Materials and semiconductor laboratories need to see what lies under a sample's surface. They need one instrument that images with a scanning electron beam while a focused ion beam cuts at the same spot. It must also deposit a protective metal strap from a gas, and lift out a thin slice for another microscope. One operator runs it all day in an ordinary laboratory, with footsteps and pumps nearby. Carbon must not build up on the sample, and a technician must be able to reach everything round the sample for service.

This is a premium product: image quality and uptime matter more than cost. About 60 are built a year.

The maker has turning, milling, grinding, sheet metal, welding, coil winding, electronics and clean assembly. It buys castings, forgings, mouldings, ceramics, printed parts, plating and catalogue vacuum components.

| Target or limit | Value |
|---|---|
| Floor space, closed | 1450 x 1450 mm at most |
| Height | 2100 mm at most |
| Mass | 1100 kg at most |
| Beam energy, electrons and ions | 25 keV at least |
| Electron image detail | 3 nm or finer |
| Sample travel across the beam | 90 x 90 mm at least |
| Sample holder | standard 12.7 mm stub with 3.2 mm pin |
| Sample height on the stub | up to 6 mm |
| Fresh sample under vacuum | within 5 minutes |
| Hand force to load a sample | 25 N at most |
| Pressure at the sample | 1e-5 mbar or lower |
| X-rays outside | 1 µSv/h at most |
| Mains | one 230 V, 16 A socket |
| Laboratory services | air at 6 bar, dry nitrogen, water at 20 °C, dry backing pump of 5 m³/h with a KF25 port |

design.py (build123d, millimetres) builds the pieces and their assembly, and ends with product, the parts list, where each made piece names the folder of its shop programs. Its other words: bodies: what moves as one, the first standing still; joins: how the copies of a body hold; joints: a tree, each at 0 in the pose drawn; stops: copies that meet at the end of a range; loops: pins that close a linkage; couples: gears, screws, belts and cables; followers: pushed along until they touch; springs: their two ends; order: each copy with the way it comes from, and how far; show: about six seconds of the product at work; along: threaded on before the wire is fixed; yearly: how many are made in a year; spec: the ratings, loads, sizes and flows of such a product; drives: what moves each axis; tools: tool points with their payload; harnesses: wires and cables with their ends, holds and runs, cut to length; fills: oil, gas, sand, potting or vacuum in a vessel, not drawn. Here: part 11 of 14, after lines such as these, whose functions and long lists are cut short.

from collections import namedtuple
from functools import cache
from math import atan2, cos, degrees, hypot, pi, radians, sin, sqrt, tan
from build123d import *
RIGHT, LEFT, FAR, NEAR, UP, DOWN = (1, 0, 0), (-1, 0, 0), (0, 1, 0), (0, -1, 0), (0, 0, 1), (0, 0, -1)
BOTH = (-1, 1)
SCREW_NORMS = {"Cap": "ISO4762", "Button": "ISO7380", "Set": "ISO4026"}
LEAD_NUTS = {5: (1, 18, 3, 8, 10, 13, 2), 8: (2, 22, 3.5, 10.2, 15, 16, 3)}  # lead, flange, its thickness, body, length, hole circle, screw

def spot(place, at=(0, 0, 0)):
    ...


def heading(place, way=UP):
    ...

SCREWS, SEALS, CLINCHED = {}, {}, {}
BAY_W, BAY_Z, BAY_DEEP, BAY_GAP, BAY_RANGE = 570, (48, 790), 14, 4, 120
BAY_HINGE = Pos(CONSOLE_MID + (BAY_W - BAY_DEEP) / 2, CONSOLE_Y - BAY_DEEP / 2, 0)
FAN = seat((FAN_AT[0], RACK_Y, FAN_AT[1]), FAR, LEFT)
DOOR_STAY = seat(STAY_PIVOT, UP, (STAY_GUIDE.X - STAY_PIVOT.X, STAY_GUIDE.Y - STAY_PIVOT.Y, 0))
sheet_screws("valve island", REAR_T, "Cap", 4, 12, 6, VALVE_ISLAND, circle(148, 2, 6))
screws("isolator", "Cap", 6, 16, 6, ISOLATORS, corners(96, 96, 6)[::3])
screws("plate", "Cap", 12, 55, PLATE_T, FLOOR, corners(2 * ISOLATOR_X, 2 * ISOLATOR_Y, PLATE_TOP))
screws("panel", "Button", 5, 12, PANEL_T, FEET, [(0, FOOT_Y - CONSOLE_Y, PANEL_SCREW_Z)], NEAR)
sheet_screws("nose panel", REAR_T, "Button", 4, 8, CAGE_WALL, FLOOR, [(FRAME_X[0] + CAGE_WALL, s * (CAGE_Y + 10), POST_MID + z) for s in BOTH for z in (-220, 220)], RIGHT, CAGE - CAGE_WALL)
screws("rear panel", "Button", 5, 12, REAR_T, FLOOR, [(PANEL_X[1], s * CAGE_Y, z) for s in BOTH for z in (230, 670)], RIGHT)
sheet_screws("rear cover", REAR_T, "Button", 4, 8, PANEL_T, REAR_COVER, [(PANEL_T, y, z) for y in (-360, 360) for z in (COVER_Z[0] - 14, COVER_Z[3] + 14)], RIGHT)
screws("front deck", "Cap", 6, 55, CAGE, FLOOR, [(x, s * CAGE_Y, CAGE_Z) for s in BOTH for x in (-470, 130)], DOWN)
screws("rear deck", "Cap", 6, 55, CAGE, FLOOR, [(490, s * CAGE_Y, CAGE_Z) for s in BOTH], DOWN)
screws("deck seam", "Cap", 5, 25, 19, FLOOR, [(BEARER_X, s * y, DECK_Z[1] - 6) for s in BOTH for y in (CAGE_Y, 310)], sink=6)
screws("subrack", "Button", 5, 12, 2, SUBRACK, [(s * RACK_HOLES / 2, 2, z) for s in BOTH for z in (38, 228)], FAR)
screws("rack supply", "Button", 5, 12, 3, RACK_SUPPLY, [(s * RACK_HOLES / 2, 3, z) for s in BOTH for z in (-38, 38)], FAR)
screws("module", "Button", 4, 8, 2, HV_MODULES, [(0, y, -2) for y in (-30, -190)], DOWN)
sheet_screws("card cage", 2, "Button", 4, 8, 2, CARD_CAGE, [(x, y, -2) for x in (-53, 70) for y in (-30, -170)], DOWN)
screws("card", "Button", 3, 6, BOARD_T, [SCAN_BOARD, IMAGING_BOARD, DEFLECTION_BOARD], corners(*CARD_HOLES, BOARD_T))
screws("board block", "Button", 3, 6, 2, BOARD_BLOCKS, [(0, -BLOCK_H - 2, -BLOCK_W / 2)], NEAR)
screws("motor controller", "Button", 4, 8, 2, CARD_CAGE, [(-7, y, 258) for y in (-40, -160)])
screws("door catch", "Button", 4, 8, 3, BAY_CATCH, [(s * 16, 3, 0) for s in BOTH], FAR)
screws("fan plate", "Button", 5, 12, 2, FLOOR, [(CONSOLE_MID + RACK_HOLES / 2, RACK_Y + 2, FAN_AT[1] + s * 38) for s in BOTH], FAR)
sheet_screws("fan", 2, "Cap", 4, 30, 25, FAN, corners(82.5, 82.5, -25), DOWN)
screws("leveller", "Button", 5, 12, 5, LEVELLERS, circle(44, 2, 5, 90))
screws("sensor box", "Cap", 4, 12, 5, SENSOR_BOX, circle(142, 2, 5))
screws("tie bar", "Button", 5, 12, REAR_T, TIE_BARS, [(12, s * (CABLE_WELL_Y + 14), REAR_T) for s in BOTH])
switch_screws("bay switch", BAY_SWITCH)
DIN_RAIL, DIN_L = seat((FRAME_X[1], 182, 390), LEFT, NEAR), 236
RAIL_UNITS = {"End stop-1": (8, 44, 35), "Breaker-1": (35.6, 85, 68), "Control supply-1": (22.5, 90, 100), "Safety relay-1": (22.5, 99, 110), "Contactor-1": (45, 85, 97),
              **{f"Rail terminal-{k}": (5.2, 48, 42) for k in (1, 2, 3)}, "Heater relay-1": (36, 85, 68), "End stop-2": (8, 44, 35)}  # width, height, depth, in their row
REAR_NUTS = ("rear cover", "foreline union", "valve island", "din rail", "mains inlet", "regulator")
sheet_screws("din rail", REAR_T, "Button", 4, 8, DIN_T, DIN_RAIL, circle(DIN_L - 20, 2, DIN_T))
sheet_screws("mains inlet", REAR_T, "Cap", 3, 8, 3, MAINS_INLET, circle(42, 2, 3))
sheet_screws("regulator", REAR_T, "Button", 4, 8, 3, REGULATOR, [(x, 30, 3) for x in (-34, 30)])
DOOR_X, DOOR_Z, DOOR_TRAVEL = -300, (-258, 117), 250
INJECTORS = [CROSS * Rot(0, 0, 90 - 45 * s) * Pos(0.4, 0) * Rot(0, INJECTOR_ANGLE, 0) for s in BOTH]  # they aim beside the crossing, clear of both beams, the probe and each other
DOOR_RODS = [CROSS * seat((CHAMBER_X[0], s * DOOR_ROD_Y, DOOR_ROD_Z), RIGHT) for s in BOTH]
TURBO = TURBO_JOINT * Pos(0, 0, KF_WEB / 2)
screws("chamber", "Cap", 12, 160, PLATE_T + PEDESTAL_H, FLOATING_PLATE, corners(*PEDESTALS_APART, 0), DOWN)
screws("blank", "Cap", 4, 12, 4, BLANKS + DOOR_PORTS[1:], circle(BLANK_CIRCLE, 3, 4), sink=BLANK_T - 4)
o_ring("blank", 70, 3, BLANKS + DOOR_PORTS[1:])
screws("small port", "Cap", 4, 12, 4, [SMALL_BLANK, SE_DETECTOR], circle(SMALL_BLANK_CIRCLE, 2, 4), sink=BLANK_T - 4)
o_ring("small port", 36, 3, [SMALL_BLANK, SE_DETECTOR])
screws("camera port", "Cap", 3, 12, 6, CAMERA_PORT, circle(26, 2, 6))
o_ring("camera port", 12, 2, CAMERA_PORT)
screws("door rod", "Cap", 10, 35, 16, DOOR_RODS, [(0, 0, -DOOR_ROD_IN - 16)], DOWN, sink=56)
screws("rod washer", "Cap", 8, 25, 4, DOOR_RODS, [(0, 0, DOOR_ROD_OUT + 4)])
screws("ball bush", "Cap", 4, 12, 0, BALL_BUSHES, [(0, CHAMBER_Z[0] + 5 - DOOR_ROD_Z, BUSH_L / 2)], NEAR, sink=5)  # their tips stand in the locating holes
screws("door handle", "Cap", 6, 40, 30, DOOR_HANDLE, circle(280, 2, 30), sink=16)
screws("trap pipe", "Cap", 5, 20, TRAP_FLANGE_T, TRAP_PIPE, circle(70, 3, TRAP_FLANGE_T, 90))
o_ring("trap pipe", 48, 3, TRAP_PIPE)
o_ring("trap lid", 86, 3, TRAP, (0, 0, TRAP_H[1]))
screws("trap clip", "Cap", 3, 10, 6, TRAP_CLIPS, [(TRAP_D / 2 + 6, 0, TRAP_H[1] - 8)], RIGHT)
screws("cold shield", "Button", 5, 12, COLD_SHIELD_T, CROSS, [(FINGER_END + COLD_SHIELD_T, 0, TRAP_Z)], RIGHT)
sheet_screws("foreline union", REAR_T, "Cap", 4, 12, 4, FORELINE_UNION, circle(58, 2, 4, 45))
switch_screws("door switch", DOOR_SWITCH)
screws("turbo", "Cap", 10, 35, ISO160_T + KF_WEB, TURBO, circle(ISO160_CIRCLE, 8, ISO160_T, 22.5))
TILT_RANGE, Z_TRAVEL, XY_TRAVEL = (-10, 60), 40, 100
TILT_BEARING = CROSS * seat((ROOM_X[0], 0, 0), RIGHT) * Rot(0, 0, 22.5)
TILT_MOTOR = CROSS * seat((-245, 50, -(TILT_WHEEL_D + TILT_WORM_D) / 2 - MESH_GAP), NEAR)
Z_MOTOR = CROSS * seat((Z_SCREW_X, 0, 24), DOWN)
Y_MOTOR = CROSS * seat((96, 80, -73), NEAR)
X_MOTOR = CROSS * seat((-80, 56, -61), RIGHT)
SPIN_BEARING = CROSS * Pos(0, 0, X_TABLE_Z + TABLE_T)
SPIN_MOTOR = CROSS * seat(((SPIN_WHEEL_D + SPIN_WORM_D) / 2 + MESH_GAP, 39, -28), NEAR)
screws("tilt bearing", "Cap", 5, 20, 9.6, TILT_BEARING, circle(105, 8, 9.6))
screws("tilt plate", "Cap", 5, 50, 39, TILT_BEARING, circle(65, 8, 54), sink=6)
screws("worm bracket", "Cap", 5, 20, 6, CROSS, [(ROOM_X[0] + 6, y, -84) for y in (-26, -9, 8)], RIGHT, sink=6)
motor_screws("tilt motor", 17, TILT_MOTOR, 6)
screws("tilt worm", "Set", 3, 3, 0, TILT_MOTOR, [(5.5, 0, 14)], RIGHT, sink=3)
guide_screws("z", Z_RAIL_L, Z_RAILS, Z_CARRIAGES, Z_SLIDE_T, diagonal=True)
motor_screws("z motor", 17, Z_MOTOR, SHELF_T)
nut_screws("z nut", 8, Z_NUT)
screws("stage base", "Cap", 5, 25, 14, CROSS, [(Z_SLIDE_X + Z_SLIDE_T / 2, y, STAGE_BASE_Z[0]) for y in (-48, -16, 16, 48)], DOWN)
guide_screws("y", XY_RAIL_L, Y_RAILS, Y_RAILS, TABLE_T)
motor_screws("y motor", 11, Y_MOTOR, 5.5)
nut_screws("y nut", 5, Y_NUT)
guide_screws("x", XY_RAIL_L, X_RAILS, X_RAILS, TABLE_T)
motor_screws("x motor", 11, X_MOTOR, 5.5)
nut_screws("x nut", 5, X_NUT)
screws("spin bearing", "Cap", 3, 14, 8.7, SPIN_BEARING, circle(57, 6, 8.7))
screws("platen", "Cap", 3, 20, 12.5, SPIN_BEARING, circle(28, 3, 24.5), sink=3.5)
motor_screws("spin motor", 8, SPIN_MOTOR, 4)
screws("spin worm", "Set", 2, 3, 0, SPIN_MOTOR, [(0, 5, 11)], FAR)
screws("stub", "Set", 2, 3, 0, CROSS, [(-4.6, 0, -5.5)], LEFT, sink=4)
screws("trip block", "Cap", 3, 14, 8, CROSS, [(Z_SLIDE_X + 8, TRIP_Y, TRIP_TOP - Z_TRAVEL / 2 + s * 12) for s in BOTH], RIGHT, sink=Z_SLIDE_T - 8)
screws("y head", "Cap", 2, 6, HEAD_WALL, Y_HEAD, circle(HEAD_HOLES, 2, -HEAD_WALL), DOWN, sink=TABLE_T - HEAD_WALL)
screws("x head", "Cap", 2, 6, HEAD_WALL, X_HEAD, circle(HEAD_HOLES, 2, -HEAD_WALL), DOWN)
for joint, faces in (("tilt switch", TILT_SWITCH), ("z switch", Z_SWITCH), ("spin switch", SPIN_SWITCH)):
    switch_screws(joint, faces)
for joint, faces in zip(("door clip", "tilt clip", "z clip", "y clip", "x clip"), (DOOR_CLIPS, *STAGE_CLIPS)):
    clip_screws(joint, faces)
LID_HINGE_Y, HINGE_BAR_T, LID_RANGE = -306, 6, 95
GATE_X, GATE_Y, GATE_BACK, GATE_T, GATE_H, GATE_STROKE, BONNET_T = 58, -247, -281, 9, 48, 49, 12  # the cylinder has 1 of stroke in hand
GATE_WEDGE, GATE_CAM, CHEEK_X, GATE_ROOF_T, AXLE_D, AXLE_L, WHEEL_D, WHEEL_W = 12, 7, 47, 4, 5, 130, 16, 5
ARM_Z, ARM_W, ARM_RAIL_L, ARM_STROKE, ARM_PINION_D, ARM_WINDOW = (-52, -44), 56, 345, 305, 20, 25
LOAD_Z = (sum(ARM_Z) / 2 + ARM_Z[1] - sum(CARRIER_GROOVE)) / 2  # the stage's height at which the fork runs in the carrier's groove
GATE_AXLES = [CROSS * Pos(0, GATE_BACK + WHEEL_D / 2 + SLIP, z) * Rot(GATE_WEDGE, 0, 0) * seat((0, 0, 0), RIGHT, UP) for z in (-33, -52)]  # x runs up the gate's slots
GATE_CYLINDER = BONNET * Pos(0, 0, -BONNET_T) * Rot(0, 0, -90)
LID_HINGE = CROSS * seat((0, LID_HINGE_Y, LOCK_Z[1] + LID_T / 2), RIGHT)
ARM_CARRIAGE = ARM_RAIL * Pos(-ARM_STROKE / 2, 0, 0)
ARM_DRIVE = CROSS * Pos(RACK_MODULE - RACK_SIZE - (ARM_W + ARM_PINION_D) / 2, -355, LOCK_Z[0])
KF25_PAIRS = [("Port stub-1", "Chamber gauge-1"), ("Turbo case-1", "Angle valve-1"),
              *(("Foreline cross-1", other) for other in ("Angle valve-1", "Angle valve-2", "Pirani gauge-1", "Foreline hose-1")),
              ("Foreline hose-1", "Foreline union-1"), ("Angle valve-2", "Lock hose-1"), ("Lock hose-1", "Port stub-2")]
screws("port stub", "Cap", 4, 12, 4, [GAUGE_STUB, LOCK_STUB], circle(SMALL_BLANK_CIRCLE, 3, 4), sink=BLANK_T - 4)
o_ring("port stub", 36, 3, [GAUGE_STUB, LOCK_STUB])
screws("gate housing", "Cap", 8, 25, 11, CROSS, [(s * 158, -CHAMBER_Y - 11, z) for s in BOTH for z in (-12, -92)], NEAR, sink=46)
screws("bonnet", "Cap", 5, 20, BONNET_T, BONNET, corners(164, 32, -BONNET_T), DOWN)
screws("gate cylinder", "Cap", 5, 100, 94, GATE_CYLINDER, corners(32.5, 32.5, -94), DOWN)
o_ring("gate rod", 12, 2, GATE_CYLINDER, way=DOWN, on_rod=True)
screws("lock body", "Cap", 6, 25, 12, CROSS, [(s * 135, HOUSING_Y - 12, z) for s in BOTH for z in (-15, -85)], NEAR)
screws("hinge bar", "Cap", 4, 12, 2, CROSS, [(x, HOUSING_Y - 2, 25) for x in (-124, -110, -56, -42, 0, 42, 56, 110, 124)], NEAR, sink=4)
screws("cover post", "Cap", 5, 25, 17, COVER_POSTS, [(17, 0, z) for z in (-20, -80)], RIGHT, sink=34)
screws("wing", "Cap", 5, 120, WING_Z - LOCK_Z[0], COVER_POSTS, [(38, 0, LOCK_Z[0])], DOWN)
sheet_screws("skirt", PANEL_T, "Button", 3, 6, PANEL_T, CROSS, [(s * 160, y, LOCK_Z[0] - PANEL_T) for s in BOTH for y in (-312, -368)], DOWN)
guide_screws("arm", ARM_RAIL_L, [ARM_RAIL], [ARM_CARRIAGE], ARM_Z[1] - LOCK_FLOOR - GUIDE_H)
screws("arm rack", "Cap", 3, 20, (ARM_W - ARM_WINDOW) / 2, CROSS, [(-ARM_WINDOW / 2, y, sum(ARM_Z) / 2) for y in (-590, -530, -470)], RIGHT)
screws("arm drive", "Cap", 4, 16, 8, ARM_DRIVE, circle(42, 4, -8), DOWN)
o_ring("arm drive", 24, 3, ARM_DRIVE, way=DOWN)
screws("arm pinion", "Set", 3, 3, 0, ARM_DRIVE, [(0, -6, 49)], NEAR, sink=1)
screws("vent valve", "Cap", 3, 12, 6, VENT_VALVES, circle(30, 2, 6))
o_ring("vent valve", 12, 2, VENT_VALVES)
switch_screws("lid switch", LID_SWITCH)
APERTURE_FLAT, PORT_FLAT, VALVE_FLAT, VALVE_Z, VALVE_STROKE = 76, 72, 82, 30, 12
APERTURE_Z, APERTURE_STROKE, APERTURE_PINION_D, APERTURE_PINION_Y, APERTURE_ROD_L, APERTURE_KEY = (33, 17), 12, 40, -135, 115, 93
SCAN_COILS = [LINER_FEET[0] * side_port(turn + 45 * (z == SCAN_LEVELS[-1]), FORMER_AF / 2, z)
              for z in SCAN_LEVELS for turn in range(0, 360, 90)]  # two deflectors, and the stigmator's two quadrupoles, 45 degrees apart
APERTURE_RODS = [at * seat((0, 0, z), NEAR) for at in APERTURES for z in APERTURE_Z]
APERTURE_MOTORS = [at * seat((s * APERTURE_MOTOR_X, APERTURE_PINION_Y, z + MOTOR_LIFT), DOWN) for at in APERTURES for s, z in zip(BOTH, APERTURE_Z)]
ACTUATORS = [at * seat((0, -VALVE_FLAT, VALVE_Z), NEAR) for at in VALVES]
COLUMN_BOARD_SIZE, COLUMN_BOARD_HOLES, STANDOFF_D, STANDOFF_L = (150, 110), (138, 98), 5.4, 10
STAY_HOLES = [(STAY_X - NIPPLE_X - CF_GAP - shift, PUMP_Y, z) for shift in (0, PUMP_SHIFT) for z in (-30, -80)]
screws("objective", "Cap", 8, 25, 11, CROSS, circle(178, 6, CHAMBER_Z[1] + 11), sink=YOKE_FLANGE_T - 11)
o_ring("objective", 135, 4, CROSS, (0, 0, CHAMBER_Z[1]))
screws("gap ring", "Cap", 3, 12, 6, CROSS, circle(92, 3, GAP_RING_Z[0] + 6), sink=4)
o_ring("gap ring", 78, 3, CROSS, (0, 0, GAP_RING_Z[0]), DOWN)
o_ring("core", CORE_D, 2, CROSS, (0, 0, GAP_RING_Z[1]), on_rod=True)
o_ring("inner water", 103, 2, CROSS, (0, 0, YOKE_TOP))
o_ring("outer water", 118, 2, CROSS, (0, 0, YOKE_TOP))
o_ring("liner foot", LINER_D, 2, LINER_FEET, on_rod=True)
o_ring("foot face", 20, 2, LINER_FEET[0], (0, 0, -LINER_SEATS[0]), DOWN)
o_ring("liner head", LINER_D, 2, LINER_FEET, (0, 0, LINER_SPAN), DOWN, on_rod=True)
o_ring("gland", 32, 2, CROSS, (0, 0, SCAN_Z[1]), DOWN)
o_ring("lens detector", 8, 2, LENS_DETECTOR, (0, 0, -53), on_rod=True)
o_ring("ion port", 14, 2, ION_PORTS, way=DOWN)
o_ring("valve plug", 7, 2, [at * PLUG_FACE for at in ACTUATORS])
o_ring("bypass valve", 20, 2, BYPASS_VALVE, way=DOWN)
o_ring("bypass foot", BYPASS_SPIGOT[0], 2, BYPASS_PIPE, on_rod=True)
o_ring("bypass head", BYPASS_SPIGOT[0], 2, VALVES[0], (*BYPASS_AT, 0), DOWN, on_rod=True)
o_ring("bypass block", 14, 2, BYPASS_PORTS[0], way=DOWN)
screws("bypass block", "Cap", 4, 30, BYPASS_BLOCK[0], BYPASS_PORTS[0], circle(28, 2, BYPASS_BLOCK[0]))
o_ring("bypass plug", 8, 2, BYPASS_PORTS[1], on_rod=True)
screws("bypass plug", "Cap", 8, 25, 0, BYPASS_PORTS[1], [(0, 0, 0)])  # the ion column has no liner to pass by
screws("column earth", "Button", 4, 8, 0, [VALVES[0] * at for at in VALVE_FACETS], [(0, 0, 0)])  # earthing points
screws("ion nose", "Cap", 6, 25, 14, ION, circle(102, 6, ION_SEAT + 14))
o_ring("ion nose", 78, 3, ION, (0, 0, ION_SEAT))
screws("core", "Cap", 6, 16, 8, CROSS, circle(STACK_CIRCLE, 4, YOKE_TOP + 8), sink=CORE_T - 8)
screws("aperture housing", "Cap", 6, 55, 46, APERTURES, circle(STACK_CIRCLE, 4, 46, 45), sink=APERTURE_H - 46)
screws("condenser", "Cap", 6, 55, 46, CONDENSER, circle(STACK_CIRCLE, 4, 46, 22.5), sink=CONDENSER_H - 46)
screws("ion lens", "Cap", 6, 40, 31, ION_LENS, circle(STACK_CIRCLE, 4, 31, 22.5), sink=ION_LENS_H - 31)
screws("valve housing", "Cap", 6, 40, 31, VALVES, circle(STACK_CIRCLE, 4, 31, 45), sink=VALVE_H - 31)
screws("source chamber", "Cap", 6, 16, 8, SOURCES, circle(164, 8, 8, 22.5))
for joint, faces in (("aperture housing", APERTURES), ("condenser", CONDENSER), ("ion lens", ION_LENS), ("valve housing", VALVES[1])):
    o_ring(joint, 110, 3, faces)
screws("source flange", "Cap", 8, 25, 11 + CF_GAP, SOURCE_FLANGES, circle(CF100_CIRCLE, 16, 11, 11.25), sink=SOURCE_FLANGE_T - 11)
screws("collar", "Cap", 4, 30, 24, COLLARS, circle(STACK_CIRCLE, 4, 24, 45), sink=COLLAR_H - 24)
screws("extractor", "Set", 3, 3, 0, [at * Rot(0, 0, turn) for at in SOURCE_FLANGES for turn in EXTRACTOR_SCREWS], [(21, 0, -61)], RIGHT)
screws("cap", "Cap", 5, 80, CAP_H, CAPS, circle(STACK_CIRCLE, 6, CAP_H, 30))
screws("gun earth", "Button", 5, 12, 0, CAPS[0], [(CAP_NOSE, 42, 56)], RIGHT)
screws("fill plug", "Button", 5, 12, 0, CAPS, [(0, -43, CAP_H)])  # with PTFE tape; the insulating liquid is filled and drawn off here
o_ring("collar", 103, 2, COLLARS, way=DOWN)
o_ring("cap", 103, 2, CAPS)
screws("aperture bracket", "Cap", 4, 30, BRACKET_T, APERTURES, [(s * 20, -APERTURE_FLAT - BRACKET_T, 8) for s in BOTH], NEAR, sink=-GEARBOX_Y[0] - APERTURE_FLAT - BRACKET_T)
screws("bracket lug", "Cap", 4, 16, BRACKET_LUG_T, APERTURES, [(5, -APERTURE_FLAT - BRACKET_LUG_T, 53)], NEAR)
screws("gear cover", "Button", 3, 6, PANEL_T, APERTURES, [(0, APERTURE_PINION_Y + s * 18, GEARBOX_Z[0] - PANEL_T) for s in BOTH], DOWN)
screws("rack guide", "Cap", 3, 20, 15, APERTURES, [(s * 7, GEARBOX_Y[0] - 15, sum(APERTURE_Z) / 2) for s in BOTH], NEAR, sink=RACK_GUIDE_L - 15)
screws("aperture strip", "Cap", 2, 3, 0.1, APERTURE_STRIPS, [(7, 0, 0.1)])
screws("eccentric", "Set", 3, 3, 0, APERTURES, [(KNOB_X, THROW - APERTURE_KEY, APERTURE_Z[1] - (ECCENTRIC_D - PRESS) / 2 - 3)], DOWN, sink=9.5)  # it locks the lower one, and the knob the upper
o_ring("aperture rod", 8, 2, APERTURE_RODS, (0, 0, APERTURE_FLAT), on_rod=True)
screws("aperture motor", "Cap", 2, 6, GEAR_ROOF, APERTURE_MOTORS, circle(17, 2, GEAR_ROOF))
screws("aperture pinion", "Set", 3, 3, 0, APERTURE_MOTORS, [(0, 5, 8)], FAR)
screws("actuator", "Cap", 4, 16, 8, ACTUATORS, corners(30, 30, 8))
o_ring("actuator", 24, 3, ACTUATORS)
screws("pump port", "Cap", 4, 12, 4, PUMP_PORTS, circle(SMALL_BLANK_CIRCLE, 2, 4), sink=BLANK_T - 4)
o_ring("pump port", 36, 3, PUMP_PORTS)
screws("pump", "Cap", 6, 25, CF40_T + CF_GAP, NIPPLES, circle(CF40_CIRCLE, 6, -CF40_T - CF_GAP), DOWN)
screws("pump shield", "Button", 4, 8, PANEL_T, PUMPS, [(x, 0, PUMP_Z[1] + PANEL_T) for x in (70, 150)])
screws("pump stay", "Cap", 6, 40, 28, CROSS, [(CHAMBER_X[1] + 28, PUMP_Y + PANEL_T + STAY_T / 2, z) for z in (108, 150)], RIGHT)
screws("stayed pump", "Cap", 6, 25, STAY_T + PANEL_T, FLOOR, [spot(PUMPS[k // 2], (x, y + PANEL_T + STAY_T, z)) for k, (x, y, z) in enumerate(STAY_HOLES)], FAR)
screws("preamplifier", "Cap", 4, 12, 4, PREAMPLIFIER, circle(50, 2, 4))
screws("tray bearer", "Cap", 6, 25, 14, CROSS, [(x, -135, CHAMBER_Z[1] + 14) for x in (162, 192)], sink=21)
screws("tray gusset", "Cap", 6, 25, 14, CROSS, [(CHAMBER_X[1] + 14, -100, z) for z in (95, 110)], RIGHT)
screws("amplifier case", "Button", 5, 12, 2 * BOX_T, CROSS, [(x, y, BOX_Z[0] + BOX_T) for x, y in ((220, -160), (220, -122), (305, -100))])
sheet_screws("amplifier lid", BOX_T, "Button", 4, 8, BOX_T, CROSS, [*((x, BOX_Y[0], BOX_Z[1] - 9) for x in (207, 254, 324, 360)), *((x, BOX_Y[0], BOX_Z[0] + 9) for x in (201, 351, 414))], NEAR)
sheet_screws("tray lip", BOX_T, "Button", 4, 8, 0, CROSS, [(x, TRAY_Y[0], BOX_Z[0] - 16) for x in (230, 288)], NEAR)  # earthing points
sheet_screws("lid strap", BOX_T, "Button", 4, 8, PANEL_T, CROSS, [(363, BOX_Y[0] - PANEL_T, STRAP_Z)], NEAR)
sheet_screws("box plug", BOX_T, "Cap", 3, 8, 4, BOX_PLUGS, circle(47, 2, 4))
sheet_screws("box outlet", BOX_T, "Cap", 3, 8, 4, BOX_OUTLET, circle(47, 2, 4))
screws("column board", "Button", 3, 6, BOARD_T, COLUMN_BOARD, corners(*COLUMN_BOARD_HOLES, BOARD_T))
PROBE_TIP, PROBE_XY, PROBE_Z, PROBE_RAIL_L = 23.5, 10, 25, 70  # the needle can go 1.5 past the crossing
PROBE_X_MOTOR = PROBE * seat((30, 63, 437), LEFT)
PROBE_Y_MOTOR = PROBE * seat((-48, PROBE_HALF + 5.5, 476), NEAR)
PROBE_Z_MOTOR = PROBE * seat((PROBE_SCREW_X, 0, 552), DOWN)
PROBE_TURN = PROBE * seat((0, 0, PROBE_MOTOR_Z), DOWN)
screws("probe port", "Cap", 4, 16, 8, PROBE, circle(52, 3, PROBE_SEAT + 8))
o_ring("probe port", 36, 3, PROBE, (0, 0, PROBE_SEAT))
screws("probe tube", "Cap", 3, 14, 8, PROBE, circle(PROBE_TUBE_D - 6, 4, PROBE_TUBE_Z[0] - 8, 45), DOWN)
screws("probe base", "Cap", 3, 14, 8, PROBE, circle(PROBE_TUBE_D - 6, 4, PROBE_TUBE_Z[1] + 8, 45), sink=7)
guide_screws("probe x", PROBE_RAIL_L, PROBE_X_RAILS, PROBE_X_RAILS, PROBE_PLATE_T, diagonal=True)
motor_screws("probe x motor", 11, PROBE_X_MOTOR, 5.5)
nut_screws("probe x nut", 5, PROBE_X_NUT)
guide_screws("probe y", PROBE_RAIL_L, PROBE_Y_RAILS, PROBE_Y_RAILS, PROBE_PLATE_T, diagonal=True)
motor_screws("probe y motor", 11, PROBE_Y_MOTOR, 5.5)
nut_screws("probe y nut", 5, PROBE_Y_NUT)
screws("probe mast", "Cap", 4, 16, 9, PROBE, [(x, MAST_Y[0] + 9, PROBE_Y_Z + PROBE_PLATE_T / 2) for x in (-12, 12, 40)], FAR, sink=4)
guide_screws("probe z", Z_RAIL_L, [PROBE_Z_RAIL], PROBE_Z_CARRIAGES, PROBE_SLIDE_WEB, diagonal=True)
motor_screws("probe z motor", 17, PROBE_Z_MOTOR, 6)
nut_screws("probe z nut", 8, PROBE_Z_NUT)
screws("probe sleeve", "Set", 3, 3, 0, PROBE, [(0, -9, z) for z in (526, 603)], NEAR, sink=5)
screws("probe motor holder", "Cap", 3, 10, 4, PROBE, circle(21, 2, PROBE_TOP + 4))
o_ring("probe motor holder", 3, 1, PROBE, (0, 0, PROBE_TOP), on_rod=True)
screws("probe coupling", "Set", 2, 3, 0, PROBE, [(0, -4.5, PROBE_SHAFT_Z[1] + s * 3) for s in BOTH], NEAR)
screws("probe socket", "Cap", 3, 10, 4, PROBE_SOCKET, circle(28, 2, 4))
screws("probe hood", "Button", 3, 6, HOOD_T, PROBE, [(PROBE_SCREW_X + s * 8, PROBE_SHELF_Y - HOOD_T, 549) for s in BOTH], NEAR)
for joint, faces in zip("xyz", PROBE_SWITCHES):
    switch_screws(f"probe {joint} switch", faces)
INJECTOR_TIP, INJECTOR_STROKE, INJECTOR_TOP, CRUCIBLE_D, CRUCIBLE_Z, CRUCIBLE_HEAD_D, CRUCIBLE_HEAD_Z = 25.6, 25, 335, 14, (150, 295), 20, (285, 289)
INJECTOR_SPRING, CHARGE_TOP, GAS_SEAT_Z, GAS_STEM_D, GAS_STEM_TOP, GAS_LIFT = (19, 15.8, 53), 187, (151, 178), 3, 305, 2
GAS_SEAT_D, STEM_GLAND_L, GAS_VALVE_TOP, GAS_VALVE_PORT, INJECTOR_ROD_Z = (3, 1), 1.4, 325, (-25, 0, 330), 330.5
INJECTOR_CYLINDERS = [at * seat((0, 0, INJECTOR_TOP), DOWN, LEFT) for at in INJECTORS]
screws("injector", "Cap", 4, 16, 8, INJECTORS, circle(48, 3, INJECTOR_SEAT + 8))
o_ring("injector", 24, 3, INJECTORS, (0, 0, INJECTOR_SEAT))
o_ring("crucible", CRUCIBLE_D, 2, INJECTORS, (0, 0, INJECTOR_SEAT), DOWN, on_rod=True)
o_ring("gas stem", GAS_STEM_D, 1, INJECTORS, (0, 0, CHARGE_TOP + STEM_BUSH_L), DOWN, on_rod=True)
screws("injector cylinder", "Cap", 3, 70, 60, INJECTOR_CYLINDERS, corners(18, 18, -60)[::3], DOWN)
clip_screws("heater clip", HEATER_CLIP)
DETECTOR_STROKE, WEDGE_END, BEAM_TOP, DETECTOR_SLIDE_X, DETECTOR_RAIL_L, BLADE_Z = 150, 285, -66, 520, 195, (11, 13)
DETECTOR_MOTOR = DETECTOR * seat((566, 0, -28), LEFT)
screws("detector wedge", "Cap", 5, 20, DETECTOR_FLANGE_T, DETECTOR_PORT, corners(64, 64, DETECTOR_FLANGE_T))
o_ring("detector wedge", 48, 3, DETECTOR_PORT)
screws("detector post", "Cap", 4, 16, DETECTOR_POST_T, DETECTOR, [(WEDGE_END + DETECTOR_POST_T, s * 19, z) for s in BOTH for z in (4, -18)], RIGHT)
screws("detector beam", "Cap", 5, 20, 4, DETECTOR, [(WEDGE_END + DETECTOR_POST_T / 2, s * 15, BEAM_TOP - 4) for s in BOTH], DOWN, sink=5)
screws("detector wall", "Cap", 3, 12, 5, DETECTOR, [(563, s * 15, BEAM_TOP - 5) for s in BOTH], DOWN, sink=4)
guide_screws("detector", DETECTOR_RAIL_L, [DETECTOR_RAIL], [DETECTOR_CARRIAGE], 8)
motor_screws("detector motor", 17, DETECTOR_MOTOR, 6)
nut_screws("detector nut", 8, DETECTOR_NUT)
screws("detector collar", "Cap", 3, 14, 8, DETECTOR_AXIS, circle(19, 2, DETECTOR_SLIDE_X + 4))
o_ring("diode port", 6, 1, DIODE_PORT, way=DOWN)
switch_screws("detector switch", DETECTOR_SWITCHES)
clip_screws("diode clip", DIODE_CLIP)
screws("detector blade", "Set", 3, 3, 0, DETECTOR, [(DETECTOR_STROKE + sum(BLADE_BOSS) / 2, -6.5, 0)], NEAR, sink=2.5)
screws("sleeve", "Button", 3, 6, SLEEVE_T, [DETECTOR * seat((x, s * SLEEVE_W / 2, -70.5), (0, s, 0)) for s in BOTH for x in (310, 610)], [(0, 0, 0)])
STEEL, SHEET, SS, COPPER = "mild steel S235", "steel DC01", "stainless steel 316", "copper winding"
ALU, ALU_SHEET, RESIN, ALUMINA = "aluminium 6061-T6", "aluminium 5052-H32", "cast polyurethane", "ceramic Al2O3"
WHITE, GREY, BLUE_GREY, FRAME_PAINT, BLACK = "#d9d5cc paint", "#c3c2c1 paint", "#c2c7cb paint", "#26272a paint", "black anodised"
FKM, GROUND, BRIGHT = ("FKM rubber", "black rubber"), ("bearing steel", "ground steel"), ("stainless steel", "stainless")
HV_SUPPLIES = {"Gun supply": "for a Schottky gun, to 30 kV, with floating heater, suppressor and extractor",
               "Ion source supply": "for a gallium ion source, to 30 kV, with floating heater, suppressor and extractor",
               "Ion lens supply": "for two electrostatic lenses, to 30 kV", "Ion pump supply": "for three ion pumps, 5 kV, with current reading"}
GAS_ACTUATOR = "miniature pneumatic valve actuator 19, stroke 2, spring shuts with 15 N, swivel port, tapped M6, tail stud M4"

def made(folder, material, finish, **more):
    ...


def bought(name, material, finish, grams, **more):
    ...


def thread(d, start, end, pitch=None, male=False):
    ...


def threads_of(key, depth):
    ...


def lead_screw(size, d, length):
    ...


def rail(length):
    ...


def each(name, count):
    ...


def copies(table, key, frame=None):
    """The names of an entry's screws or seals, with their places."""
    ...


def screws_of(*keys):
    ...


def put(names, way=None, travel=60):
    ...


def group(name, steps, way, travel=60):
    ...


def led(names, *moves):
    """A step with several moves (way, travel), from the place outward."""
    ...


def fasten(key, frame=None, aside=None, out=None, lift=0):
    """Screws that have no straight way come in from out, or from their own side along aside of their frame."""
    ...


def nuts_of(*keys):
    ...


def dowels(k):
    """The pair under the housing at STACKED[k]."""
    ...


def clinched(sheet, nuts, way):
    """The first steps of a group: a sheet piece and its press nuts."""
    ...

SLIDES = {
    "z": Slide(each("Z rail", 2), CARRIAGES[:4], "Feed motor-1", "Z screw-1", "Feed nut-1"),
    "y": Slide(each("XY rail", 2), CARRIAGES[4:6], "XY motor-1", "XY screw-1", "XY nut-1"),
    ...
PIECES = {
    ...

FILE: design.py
    "Ion pump": bought("sputter ion pump CF40, 25 l/s, 5 kV, with magnets and a bake-out heater 230 V 100 W with thermostat", "stainless steel and ferrite", "stainless", 10500, threads=threads_of("pump shield", 8) + [thread(6, (x, y, z), (x, y - 14, z)) for x, y, z in STAY_HOLES]),
    "Pump shield": made("pump_shield", SHEET, "#b9b4ac paint"),
    "Pump manifold": made("pump_manifold", SS, "stainless"),
    "Bypass valve": bought("pump-out valve insert M20 x 1, with cap", *BRIGHT, 300, threads=[thread(20, (0, 0, 0), (0, 0, -8), 1, True)]),
    "Bypass pipe": made("bypass_pipe", SS, "stainless"),
    "Bypass block": made("bypass_block", SS, "stainless"),
    "Pump stay": made("pump_stay", ALU, "aluminium"),
    "Tray bearer": made("tray_bearer", ALU, "aluminium"),
    "Tray gusset": made("tray_gusset", ALU, "aluminium"),
    "Amplifier tray": made("amplifier_tray", SHEET, "zinc steel"),
    "Amplifier case": made("amplifier_case", ALU_SHEET, GREY),
    "Amplifier lid": made("amplifier_lid", ALU_SHEET, GREY),
    "Lid strap": made("lid_strap", SHEET, "zinc steel"),
    "Standoff": bought("press-in standoff M3 x 10, barrel 5.4", "steel", "zinc steel", 1.3, threads=[thread(3, (0, 0, STANDOFF_L), (0, 0, 0))]),
    "Column board": made("column_board", "FR4", "green plastic"),
    "Box plug": bought("D-sub 25 socket and plug, metal hood", "zinc", "zinc steel", 60),
    "Box outlet": bought("multi-pole socket and plug, metal hood", "zinc", "zinc steel", 170),
    "Preamplifier": bought("detector preamplifier on a foot, 24 V 2 W", "aluminium and electronics", "white paint", 320),
    "Probe port": made("probe_port", SS, "stainless"),
    "Probe tube": made("probe_tube", ALU, BLACK),
    "Probe hood": made("probe_hood", "PA12", "black plastic"),
    "Probe base": made("probe_base", ALU, BLACK),
    "Probe X plate": made("probe_x_plate", ALU, BLACK),
    "Probe XY rail": rail(PROBE_RAIL_L),
    "Probe XY screw": lead_screw(11, 5, 60),
    "Probe Y plate": made("probe_y_plate", ALU, BLACK),
    "Probe mast": made("probe_mast", ALU, BLACK),
    "Probe Z screw": lead_screw(17, 8, 60),
    "Probe slide": made("probe_slide", ALU, BLACK),
    "Probe sleeve": made("probe_sleeve", SS, "stainless"),
    "Probe nose": made("probe_nose", SS, "stainless"),
    "Probe gland": made("probe_gland", SS, "stainless"),
    "Probe collar": made("probe_collar", SS, "stainless"),
    "Probe bellows": made("probe_bellows", SS, "stainless", flexible=True),
    "Stem bush": bought("plain bush 3 x 4.5 x 6, PEEK", "PEEK", "tan plastic", 0.07),
    "Probe shaft": made("probe_shaft", SS, "stainless"),
    "Probe needle": bought("tungsten probe needle 0.5 x 24", "tungsten", "stainless", 0.08),
    "Probe motor holder": made("probe_motor_holder", ALU, "aluminium"),
    "Probe coupling": bought("rigid shaft coupling 3 x 9 x 11", "aluminium", "aluminium", 1.6, threads=threads_of("probe coupling", 3)),
    "Probe turn motor": bought("gear motor 14 with encoder, 24 V 1 W, 0.1 N m", *BRIGHT, 45, threads=[thread(10, (0, 0, 0), (0, 0, 4), 0.5, True)]),
    "Probe turn shaft": bought("gear motor 14 with encoder, 24 V 1 W, 0.1 N m", *BRIGHT, 1.4),
    "Probe socket": bought("cable connector 16 on a bracket, 19 poles", "aluminium", BLACK, 70),
    "Injector body": made("injector_body", SS, "stainless"),
    "Injector cylinder": bought("short-stroke pneumatic cylinder, bore 16, stroke 25, spring return, rod tapped M4", "aluminium", "aluminium", 97),
    "Injector rod": bought("short-stroke pneumatic cylinder, bore 16, stroke 25, spring return, rod tapped M4", *BRIGHT, 20, threads=[thread(4, (0, 0, 4.5), (0, 0, -5.5))]),
    "Crucible": made("crucible", SS, "stainless"),
    "Crucible heater": bought("cartridge heater 3.1 x 90 with thermocouple, thermal fuse and angle lead, 24 V 8 W", *BRIGHT, 5),
    "Gas needle": bought("gas needle 0.8 x 0.5 on a hub M8 x 1", *BRIGHT, 11, threads=[thread(8, (0, 0, CRUCIBLE_Z[0]), (0, 0, CRUCIBLE_Z[0] + 6), 1, True)]),
    "Gas seat": made("gas_seat", "PEEK", "tan plastic"),
    "Gas stem": made("gas_stem", SS, "stainless"),
    "Gas valve": bought(GAS_ACTUATOR, *BRIGHT, 55, threads=[thread(6, (0, 0, CRUCIBLE_Z[1]), (0, 0, CRUCIBLE_Z[1] + 8)), thread(4, (0, 0, GAS_VALVE_TOP), (0, 0, GAS_VALVE_TOP + 12), male=True)]),
    "Gas valve rod": bought(GAS_ACTUATOR, *BRIGHT, 1.5, threads=[thread(3, (0, 0, 0), (0, 0, -6))]),
    "Depth nut": {"bought": "ISO4032 M4"},  # it locks the stud in the cylinder's rod, which sets the needle's depth by 2 each way
    "Injector spring": made("injector_spring", "spring steel", "steel"),
    "Detector wedge": made("detector_wedge", SS, "stainless"),
    "Detector flange": made("detector_flange", SS, "stainless"),
    "Detector post": made("detector_post", ALU, "aluminium"),
    "Detector wall": made("detector_wall", ALU, "aluminium"),
    "Detector beam": made("detector_beam", ALU, "aluminium"),
    "Detector rail": rail(DETECTOR_RAIL_L),
    "Detector screw": lead_screw(17, 8, 220),
    "Detector slide": made("detector_slide", ALU, "aluminium"),
    "Detector shaft": made("detector_shaft", SS, "stainless"),
    "Detector collar": made("detector_collar", SS, "stainless"),
    "Detector bellows": made("detector_bellows", SS, "stainless", flexible=True),
    "Diode feedthrough": bought("miniature coaxial vacuum feedthrough M5, with its plug", *BRIGHT, 6, threads=[thread(5, (0, 0, 0), (0, 0, -5), male=True)]),
    "Detector blade": made("detector_blade", ALU, "aluminium"),
    "Detector diode": bought("annular silicon diode 16 x 5", "silicon", "dark grey plastic", 0.2),
    "Detector sleeve": made("detector_sleeve", SHEET, "#b5b1aa paint"),
    "Sleeve end": made("sleeve_end", SHEET, "#b5b1aa paint"),
    **{joint.piece: {"bought": f"{SCREW_NORMS[joint.kind]} M{joint.d}x{joint.length}", "finish": "stainless"} for joint in SCREWS.values()},
    **{nuts.piece: {"bought": f"CLINCH M{nuts.d}"} for nuts in CLINCHED.values()},
    **{ring.piece: {"bought": f"ORING {ring.bore}x{ring.cord}", "material": FKM[0]} for ring in SEALS.values()},
}

DOWELLED = ["Objective core-1", "Ion nose-1", *each("Aperture housing", 2), "Condenser housing-1", "Ion lens housing-1", *each("Valve housing", 2)]
SHEET_NUTS = {"Card cage-1": ["card cage"], "Fan plate-1": ["fan"], "Amplifier tray-1": ["box outlet", "tray lip"], "Amplifier case-1": ["amplifier lid", "box plug"], "Amplifier lid-1": ["lid strap"]}
JOINS = [
    *[[f"Base beam-{k}", f"Base rail-{s}", "weld"] for k in (1, 2, 3, 4) for s in (1, 2)],  # MAG
    *[[f"Isolator post-{k}", other, "weld"] for k in (1, 2, 3, 4) for other in (f"Base beam-{2 + (k > 2)}", f"Post cap-{k}")],
    *[[f"{post} post-{s}", f"{rail} rail-{s}", "weld"] for post in ("Front", "Rear") for rail in ("Base", "Top") for s in (1, 2)],
    *[[beam, f"Top rail-{s}", "weld"] for beam in ("Top beam-1", "Top beam-2", "Deck bearer-1") for s in (1, 2)],
    *[[f"{piece}-{k}", f"{rail} rail-{1 + (k > 2)}", "weld"] for piece, rail in (("Foot block", "Base"), ("Panel hook", "Top")) for k in (1, 2, 3, 4)],
    *[[f"Rack upright-{k}", rail, "weld"] for k in (1, 2) for rail in ("Base rail-2", "Top rail-2")],
    ["Hinge hanger-1", "Base rail-2", "weld"], ["Hinge lug-1", "Hinge hanger-1", "weld"], ["Hinge lug-2", "Top rail-2", "weld"],
    *[[f"Hinge pin-{k}", f"Hinge lug-{k}", "press"] for k in (1, 2)],
    *[[f"Cover cheek-{k}", "Rear cover-1", "weld"] for k in (1, 2)],  # TIG
    ["Stay bracket-1", "Bay door-1", "weld"],  # spot
    *[[insert, f"{'Front' if k < 4 else 'Rear'} deck-1", "glue"] for k, insert in enumerate(each("Deck insert", 6))],
    *[[on, magnet, "glue"] for magnet, on in zip(each("Switch magnet", 5), ("Bay door-1", "Chamber door-1", "Lock lid-1", "Transfer arm-1", "Transfer arm-1"))],
    *[[nut, "Rear panel-1", "press"] for nut in nuts_of(*REAR_NUTS) + each("Earth stud", 4)], *[[nut, "Nose panel-1", "press"] for nut in nuts_of("nose panel")],
    *[[nut, f"{'Left' if k < 2 else 'Right'} lock cover-1", "press"] for k, nut in enumerate(nuts_of("skirt"))],
    *[[stop, "Mounting rail-1", "clamp"] for stop in each("End stop", 2)], *[[switch, "Gate cylinder-1", "clamp"] for switch in each("Gate switch", 2)],
    ["Trap pipe-1", "Trap flange-1", "weld"], ["Trap floor-1", "Trap vessel-1", "weld"], ["Can neck-1", "Trap lid-1", "braze"], ["Can neck-1", "Can cover-1", "braze"],  # TIG
    ["Finger boss-1", "Nitrogen can-1", "solder"], ["Can cover-1", "Nitrogen can-1", "solder"],  # silver braze
    ["Index dowel-1", "Platen-1", "press"], *[[pin, on, "press"] for pin, on in zip(each("Stop pin", 4), ("Tilt plate-1", "Tilt plate-1", "Y table-1", "X table-1"))],
    ["Glass scale-1", "Stage base-1", "glue"], ["Glass scale-2", "Y table-1", "glue"],
    ["Trap stub-1", "Trap vessel-1", "weld"], ["Trap cap-1", "Trap lid-1", "rests"], ["Sample carrier-1", "Platen-1", "rests"], ["Worm bush-1", "Worm bracket-1", "press"],
    ["KF40 clamp-1", "Trap pipe-1", "clamp"], ["KF40 clamp-1", "Trap stub-1", "clamp"],
    *[[f"KF25 clamp-{2 * k}", flange, "clamp"] for k, pair in enumerate(KF25_PAIRS, 1) for flange in pair],
    ["Skirt screen-1", "Right skirt-1", "weld"], ["Skirt screen-1", "Left skirt-1", "weld"],
    *[[pin, "Lock lid-1", "press"] for pin in each("Hinge pin", 4)[2:]],
    *[[pad, "Gate-1", "press"] for pad in each("PEEK bush", 4)[2:]], *[[wheel, f"Gate axle-{1 + k // 2}", "press"] for k, wheel in enumerate(each("Gate wheel", 4))],
    ["Pole tip-1", "Objective yoke-1", "press"], ["Objective coil-1", "Objective yoke-1", "glue"], ["Scan former-1", "Objective core-1", "glue"],
    *[[bush, other, "press"] for bush, bore in zip(each("PEEK bush", 2), ("Objective core-1", "Liner gland-1")) for other in (bore, "Suction tube-1")],
    *[[coil, "Scan former-1", "glue"] for coil in each("Scan coil", len(SCAN_COILS))], *[[f"Condenser coil-{(k + 1) // 2}", f"Condenser pole-{k}", "glue"] for k in (1, 2, 3, 4)],
    ["Nose cone-1", "Ion nose-1", "weld"], ["Lens rod-1", "Objective centre-1", "weld"], ["Rod screen-1", "Objective snout-1", "weld"],  # laser
    ["Objective centre-1", "Lens spacer-1", "braze"], ["Faraday cup-1", "Deflector sleeve-1", "braze"],
    *[[pole, f"Octopole sleeve-{1 + k // 8}", "braze"] for k, pole in enumerate(each("Octopole rod", 16))],
    *[[plate, "Deflector sleeve-1", "braze"] for plate in each("Blanker plate", 2)],
    *[[f"{a}-{k}", f"{b}-{k}", how] for k in (1, 2) for a, b, how in (("Anode", "Source chamber", "press"), ("Valve seat", "Valve housing", "weld"), ("Insulator sleeve", "Source flange", "weld"),
                                                                     ("Source insulator", "Insulator sleeve", "braze"))],
    *[[pin, f"Source insulator-{1 + k // 4}", "braze"] for k, pin in enumerate(each("Source pin", 8))],
    *[[f"Source pin-{first + k}", emitter, "press"] for first, emitter in ((1, "Electron emitter-1"), (5, "Ion emitter-1")) for k in range(3)],
    *[[f"Source pin-{4 * k}", f"Extractor-{k}", "press"] for k in (1, 2)], ["Heater jacket-1", "Source chamber-1", "clamp"],
    *[[ball, on, "press"] for ball, on in zip(each("Key ball", 6), each("Aperture eccentric", 4) + each("Valve plug", 2))],
    *[[f"Index dowel-{k + 1}", f"Valve housing-{k}", "press"] for k in (1, 2)], ["Gun shield-1", "Source chamber-1", "press"],
    *[[pin, housing, "press"] for k, housing in enumerate(DOWELLED) for pin in dowels(k)["put"]],
    ["Pump nipple-1", "Source chamber-1", "weld"], ["Pump nipple-2", "Pump manifold-1", "weld"], ["Pump nipple-3", "Source chamber-2", "weld"],
    ["Probe collar-1", "Probe sleeve-1", "weld"], ["Probe needle-1", "Probe shaft-1", "crimp"], ["Detector diode-1", "Detector blade-1", "glue"], ["Sleeve end-1", "Detector sleeve-1", "weld"],
    ["Probe bellows-1", "Probe port-1", "weld"], ["Detector bellows-1", "Detector wedge-1", "weld"], ["Detector wedge-1", "Detector flange-1", "weld"], ["Detector collar-1", "Detector shaft-1", "weld"],
    ["Probe nose-1", "Probe sleeve-1", "weld"], ["Probe gland-1", "Probe sleeve-1", "weld"], ["Stem bush-1", "Probe nose-1", "press"], ["Stem bush-2", "Probe gland-1", "press"],
    *[[f"Gas seat-{k}", f"Gas needle-{k}", "press"] for k in (1, 2)], *[[f"Stem bush-{k + 2}", f"Crucible-{k}", "press"] for k in (1, 2)],
    *[[f"Crucible heater-{k}", f"Crucible-{k}", "glue"] for k in (1, 2)],
    *[[pin, on, "press"] for pin, on in zip(each("Stop pin", 8)[4:], ("Probe X plate-1", "Probe Y plate-1", "Probe slide-1", "Detector slide-1"))],
    *[[nut, sheet, "press"] for sheet, keys in SHEET_NUTS.items() for nut in nuts_of(*keys)], *[[post, "Amplifier case-1", "press"] for post in each("Standoff", 4)],
]

BODIES, JOINTS, COUPLES, DRIVES = {"frame": []}, [], [], []


def axis(name, kind, on, members, place, way=UP, span=None, **more):
    """A body, and the joint of the same name that moves it along or about way of place."""
    BODIES[name] = members
    JOINTS.append({"name": name, "type": kind, "on": on, "moves": name, "at": spot(place), "axis": heading(place, way), **({"range": list(span)} if span else {}), **more})


def drive(name, by, rated, speed):
    DRIVES.append({"joint": name, "by": by, "rated": rated, "peak": rated, "speed": speed, "brake": False})


def rotor(name, on, members, place, ratio, mate):
    """What turns with the motor of the axis name; the first of members meshes with mate."""
    axis(name + " rotor", "hinge", on, members, place)
    COUPLES.append({"follows": name + " rotor", "drive": name, "ratio": ratio, "between": [members[0], mate], "unit": True})


def screw_axis(key, on, members, motor, way, span, d, rated, speed):
    """A slide that a stepper's lead screw moves along way of motor."""
    axis(key, "slide", on, [*members, *SLIDES[key].carriages, SLIDES[key].nut, *screws_of(key + " carriage", key + " nut")], motor, way, span)
    rotor(key, on, [SLIDES[key].screw], motor, -way[2] * 360 / LEAD_NUTS[d][0], SLIDES[key].nut)
    drive(key, [SLIDES[key].motor, SLIDES[key].screw], rated, speed)


def carried(key):
    """The rails and motor of the next axis."""
    return [*SLIDES[key].rails, SLIDES[key].motor, *screws_of(key + " rail", key + " motor")]


axis("door", "slide", "frame",
     ["Chamber door-1", *each("Door rod", 2), *each("Rod washer", 2), *each("Door buffer", 2), "Door handle-1", "Port blank-2", "Stage feedthrough-1", "Trap pipe-1", "Trap stub-1", "Trap vessel-1", "Nitrogen can-1",
      "Trap cap-1", *each("Trap clip", 2), "KF40 ring-1", "KF40 seal-1", *each("KF40 clamp", 2), "KF40 bolt-1", "Tilt bearing outer-1", "Worm bracket-1", "Worm bush-1", "Tilt motor-1",
      "Trap flange-1", "Trap floor-1", "Trap lid-1", "Can cover-1", "Can neck-1", "Finger boss-1", "Cold finger-1", "Cold shield-1", "Switch magnet-2", "Limit switch-1", *each("Stop post", 2), *each("Cable clip", 5),
      *screws_of("door rod", "rod washer", "door handle", "trap pipe", "trap clip", "tilt bearing", "worm bracket", "tilt motor", "tilt switch", "door clip", "cold shield"),
      *(name for table in (SCREWS, SEALS) for k in (1, 2) for name in copies(table, "blank", k)), *copies(SEALS, "trap pipe"), *copies(SEALS, "trap lid")],
     DOOR_RODS[0], DOWN, (0, DOOR_TRAVEL), holds_by="hand")

axis("tilt", "hinge", "door", ["Tilt plate-1", "Tilt bearing inner-1", "Tilt wheel-1", *each("Stop pin", 2), "Limit switch-2", "Cable clip-6",
                               *screws_of("tilt plate", "z switch", "tilt clip"), *carried("z")], TILT_BEARING, DOWN, TILT_RANGE)
rotor("tilt", "door", ["Tilt worm-1", "Tilt motor shaft-1", *screws_of("tilt worm")], TILT_MOTOR, -120, "Tilt wheel-1")
drive("tilt", ["Tilt motor-1", "Tilt motor shaft-1"], 15, 10)
screw_axis("z", "tilt", ["Z slide-1", "Stage base-1", "Trip block-1", "Glass scale-1", "Cable clip-7", *screws_of("stage base", "trip block", "z clip"), *carried("y")],
           Z_MOTOR, DOWN, (-Z_TRAVEL, 0), 8, 200, 4)
screw_axis("y", "z", ["Y table-1", "Stop pin-3", "Read head-1", "Glass scale-2", "Cable clip-8", *screws_of("y head", "y clip"), *carried("x")],
           Y_MOTOR, DOWN, (-XY_TRAVEL / 2, XY_TRAVEL / 2), 5, 60, 10)
screw_axis("x", "y", ["X table-1", "Spin bearing outer-1", "Spin motor-1", "Stop pin-4", "Read head-2", "Limit switch-3", "Cable clip-9",
                      *screws_of("spin bearing", "spin motor", "x head", "spin switch", "x clip")], X_MOTOR, UP, (-XY_TRAVEL / 2, XY_TRAVEL / 2), 5, 60, 10)
axis("spin", "hinge", "x", ["Platen-1", "Spin bearing inner-1", "Spin wheel-1", "Sample carrier-1", "Sample stub-1", "Index dowel-1", *each("Ball plunger", 2), *screws_of("platen", "stub")], SPIN_BEARING)
rotor("spin", "x", ["Spin worm-1", "Spin motor shaft-1", *screws_of("spin worm")], SPIN_MOTOR, 80, "Spin wheel-1")
drive("spin", ["Spin motor-1", "Spin motor shaft-1"], 0.35, 30)

axis("lid", "hinge", "frame", ["Lock lid-1", *each("Hinge pin", 4)[2:], "Switch magnet-3"], LID_HINGE, DOWN, (0, LID_RANGE), holds_by="hand")  # open, it leans past upright on its stop
axis("gate", "slide", "frame", ["Gate trolley-1", "Gate stem-1", "Gate rod-1", *each("Gate axle", 2), *each("Gate wheel", 4)], GATE_CYLINDER, DOWN, (0, GATE_STROKE))
axis("gate lift", "slide", "gate", ["Gate-1", "Slit seal-3", *each("PEEK bush", 4)[2:]], GATE_AXLES[0], RIGHT, (0, GATE_CAM))
drive("gate", ["Gate cylinder-1", "Gate rod-1"], 415, 50)
axis("arm", "slide", "frame", ["Transfer arm-1", *SLIDES["arm"].carriages, "Arm rack-1", "Switch magnet-4", "Switch magnet-5", *screws_of("arm carriage", "arm rack")], ARM_CARRIAGE, RIGHT, (0, ARM_STROKE),
     after={"gate": GATE_STROKE, "z": LOAD_Z, "y": -XY_TRAVEL / 2})
rotor("arm", "frame", ["Arm pinion-1", "Arm drive shaft-1", *screws_of("arm pinion")], ARM_DRIVE, degrees(2 / ARM_PINION_D), "Arm rack-1")
drive("arm", ["Arm drive-1", "Arm drive shaft-1"], 20, 60)

screw_axis("probe x", "frame", ["Probe X plate-1", "Stop pin-5", "Limit switch-5", *screws_of("probe y switch"), *carried("probe y")],
           PROBE_X_MOTOR, DOWN, (-PROBE_XY / 2, PROBE_XY / 2), 5, 60, 2)
screw_axis("probe y", "probe x", ["Probe Y plate-1", "Probe mast-1", "Probe hood-1", "Stop pin-6", "Limit switch-6", *screws_of("probe mast", "probe hood", "probe z switch"), *carried("probe z")],
           PROBE_Y_MOTOR, DOWN, (-PROBE_XY / 2, PROBE_XY / 2), 5, 60, 2)
screw_axis("probe z", "probe y", ["Probe slide-1", "Probe sleeve-1", "Probe nose-1", "Probe gland-1", "Probe collar-1", "Probe motor holder-1", "Probe turn motor-1", "Stop pin-7", *each("Stem bush", 2),
                                  *screws_of("probe sleeve", "probe motor holder"), *copies(SEALS, "probe motor holder")], PROBE_Z_MOTOR, UP, (0, PROBE_Z), 8, 120, 2)
axis("probe turn", "hinge", "probe z", ["Probe shaft-1", "Probe needle-1", "Probe coupling-1", "Probe turn shaft-1", *screws_of("probe coupling")], PROBE_TURN)
drive("probe turn", ["Probe turn motor-1", "Probe turn shaft-1"], 0.1, 30)
screw_axis("detector", "frame", ["Detector slide-1", "Detector shaft-1", "Detector blade-1", "Detector diode-1", "Detector collar-1", "Diode feedthrough-1", "Stop pin-8",
                                 *screws_of("detector collar", "detector blade"), *copies(SEALS, "diode port")],
           DETECTOR_MOTOR, UP, (0, DETECTOR_STROKE), 8, 200, 15)
for n, place in enumerate(INJECTOR_CYLINDERS, 1):
    axis(f"injector {n}", "slide", "frame", [*(f"{piece}-{n}" for piece in ("Crucible", "Injector rod", "Gas needle", "Crucible heater", "Gas seat", "Gas valve", "Depth nut")), f"Stem bush-{n + 2}",
                                             *copies(SEALS, "gas stem", n - 1)], place, UP, (0, INJECTOR_STROKE))
    drive(f"injector {n}", [f"Injector cylinder-{n}", f"Injector rod-{n}"], 90, 25)
    axis(f"gas valve {n}", "slide", f"injector {n}", [f"Gas stem-{n}", f"Gas valve rod-{n}"], INJECTORS[n - 1] * Pos(0, 0, GAS_STEM_TOP), UP, (0, GAS_LIFT))
    drive(f"gas valve {n}", [f"Gas valve-{n}", f"Gas valve rod-{n}"], 15, 20)
for n, rod_name in enumerate(("electron aperture", "electron spray aperture", "ion aperture", "ion spray aperture"), 1):
    axis(rod_name, "slide", "frame", [f"Aperture rod-{n}", f"Aperture rack-{n}", f"Aperture strip-{n}", *copies(SCREWS, "aperture strip", n - 1)], APERTURE_RODS[n - 1], UP, (0, APERTURE_STROKE))
    rotor(rod_name, "frame", [f"Aperture pinion-{n}", f"Aperture motor shaft-{n}", *copies(SCREWS, "aperture pinion", n - 1)], APERTURE_MOTORS[n - 1],
          BOTH[n % 2] * degrees(2 / APERTURE_PINION_D), f"Aperture rack-{n}")
    drive(rod_name, [f"Aperture motor-{n}", f"Aperture motor shaft-{n}"], 12, 5)
for n, valve_name in enumerate(("electron valve", "ion valve"), 1):
    axis(valve_name, "slide", "frame", [f"Valve plug-{n}", f"Valve stem-{n}", f"Key ball-{4 + n}", *copies(SEALS, "valve plug", n - 1)], ACTUATORS[n - 1], DOWN, (0, VALVE_STROKE))
    drive(valve_name, [f"Valve actuator-{n}", f"Valve stem-{n}"], 300, 50)
axis("turbo", "hinge", "frame", ["Turbo rotor-1"], TURBO)
drive("turbo", ["Turbo case-1", "Turbo rotor-1"], 0.06, 49200 * 6)
axis("fan", "hinge", "frame", ["Fan rotor-1"], FAN)
drive("fan", ["Fan frame-1", "Fan rotor-1"], 0.005, 2800 * 6)
axis("bay door", "hinge", "frame", ["Bay door-1", "Stay bracket-1", "Shoulder screw-1", "Switch magnet-1"], BAY_HINGE, DOWN, (0, BAY_RANGE), holds_by="hand")
axis("door stay", "hinge", "bay door", ["Door stay-1"], DOOR_STAY)

STOPS = [{"joint": "door", "at": 0, "between": ["Chamber door-1", "Chamber-1"]}, {"joint": "door", "at": DOOR_TRAVEL, "between": ["Door buffer-1", "Chamber-1"]},
         {"joint": "lid", "at": 0, "between": ["Lock lid-1", "Lock body-1"]}, {"joint": "lid", "at": LID_RANGE, "between": ["Lock lid-1", "Hinge bar-1"]},
         {"joint": "gate lift", "at": 0, "between": ["Gate-1", "Gate housing-1"]}, {"joint": "gate lift", "at": GATE_CAM, "between": ["Gate-1", "Gate axle-1"]},
         {"joint": "bay door", "at": 0, "between": ["Bay door-1", "Door catch-1"]}, {"joint": "bay door", "at": BAY_RANGE, "between": ["Door stay-1", "Shoulder screw-2"]}]


FRAME_ORDER = [
    put("Base rail-1"), put(each("Base beam", 4), FAR), put("Base rail-2", FAR), put(each("Foot block", 4) + ["Hinge hanger-1"], DOWN, 30), put(each("Isolator post", 4), UP), put(each("Post cap", 4), UP),
    put(each("Front post", 2) + each("Rear post", 2) + each("Rack upright", 2), UP), put(each("Top rail", 2), UP), put(each("Top beam", 2) + ["Deck bearer-1"], UP),
    put(["Panel hook-1", "Panel hook-2"], NEAR), put(["Panel hook-3", "Panel hook-4"] + each("Hinge lug", 2), FAR),
    *[step for k in (1, 2, 3, 4) for step in group(f"foot {k}", [put(f"Levelling foot-{k}"), put(f"Foot nut-{k}", UP, 80)], DOWN)],
    put(each("Air isolator", 4), UP, 250), *fasten("isolator"), put("Levelling valve-1", UP, 160), led(each("Levelling valve", 3)[1:], (UP, 5), (LEFT, 65), (UP, 160)),
    *fasten("leveller", out=LEFT),
    put("Floating plate-1", NEAR, 800), *fasten("plate"), put(each("Travel stop", 4), UP, 170), put(["Sensor box-1", *each("Tie bar", 2)], UP), *fasten("sensor box"), *fasten("tie bar"),
]
SERVICE_ORDER = [
    *clinched("Rear panel-1", nuts_of("rear cover", "foreline union", "mains inlet"), LEFT), put(nuts_of("valve island", "din rail", "regulator") + each("Earth stud", 4), RIGHT, 25),
    put(each("Earth nut", 4), LEFT, 25), put(each("Earth nut", 8)[4:], LEFT, 25), put("Mounting rail-1", LEFT), *fasten("din rail"), *[put(name, NEAR, DIN_L) for name in RAIL_UNITS],
    put(["Main switch-1", "Stop button-1", "Network socket-1"], LEFT), put(["Mains inlet-1", "Main switch head-1", "Stop button head-1", "Network socket head-1", *each("Bulkhead union", 4)], RIGHT),
    *fasten("mains inlet"), put(each("Bulkhead nut", 4), LEFT), put(["Nitrogen branch-1", "Air regulator-1", "Valve island-1"], LEFT), *fasten("regulator"), *fasten("valve island"),
]
BAY_ORDER = [
    put("Rack supply-1", FAR, 300), *fasten("rack supply"),
    *group("subrack", [put("Subrack-1"), put([f"{name}-1" for name in HV_SUPPLIES], UP, 280), *fasten("module"),
                       *group("card cage", [*clinched("Card cage-1", nuts_of("card cage"), UP),
                                            *group("scan board", [put("Scan board-1"), put(each("Board block", 4), LEFT), *fasten("card", 0)], NEAR, 200),
                                            *group("imaging board", [put("Imaging board-1"), put(each("Board block", 8)[4:], LEFT), *fasten("card", 1),
                                                                     put("Deflection board-1", LEFT), *fasten("card", 2)], NEAR, 200), *fasten("board block")], UP, 280),
                       *fasten("card cage"), put("Motor controller-1", NEAR, 220), *fasten("motor controller")], FAR, 300), *fasten("subrack"),
    *group("fan", [*clinched("Fan plate-1", nuts_of("fan"), FAR), put(["Fan frame-1", "Fan rotor-1"], NEAR), *fasten("fan")], FAR), *fasten("fan plate"),
]
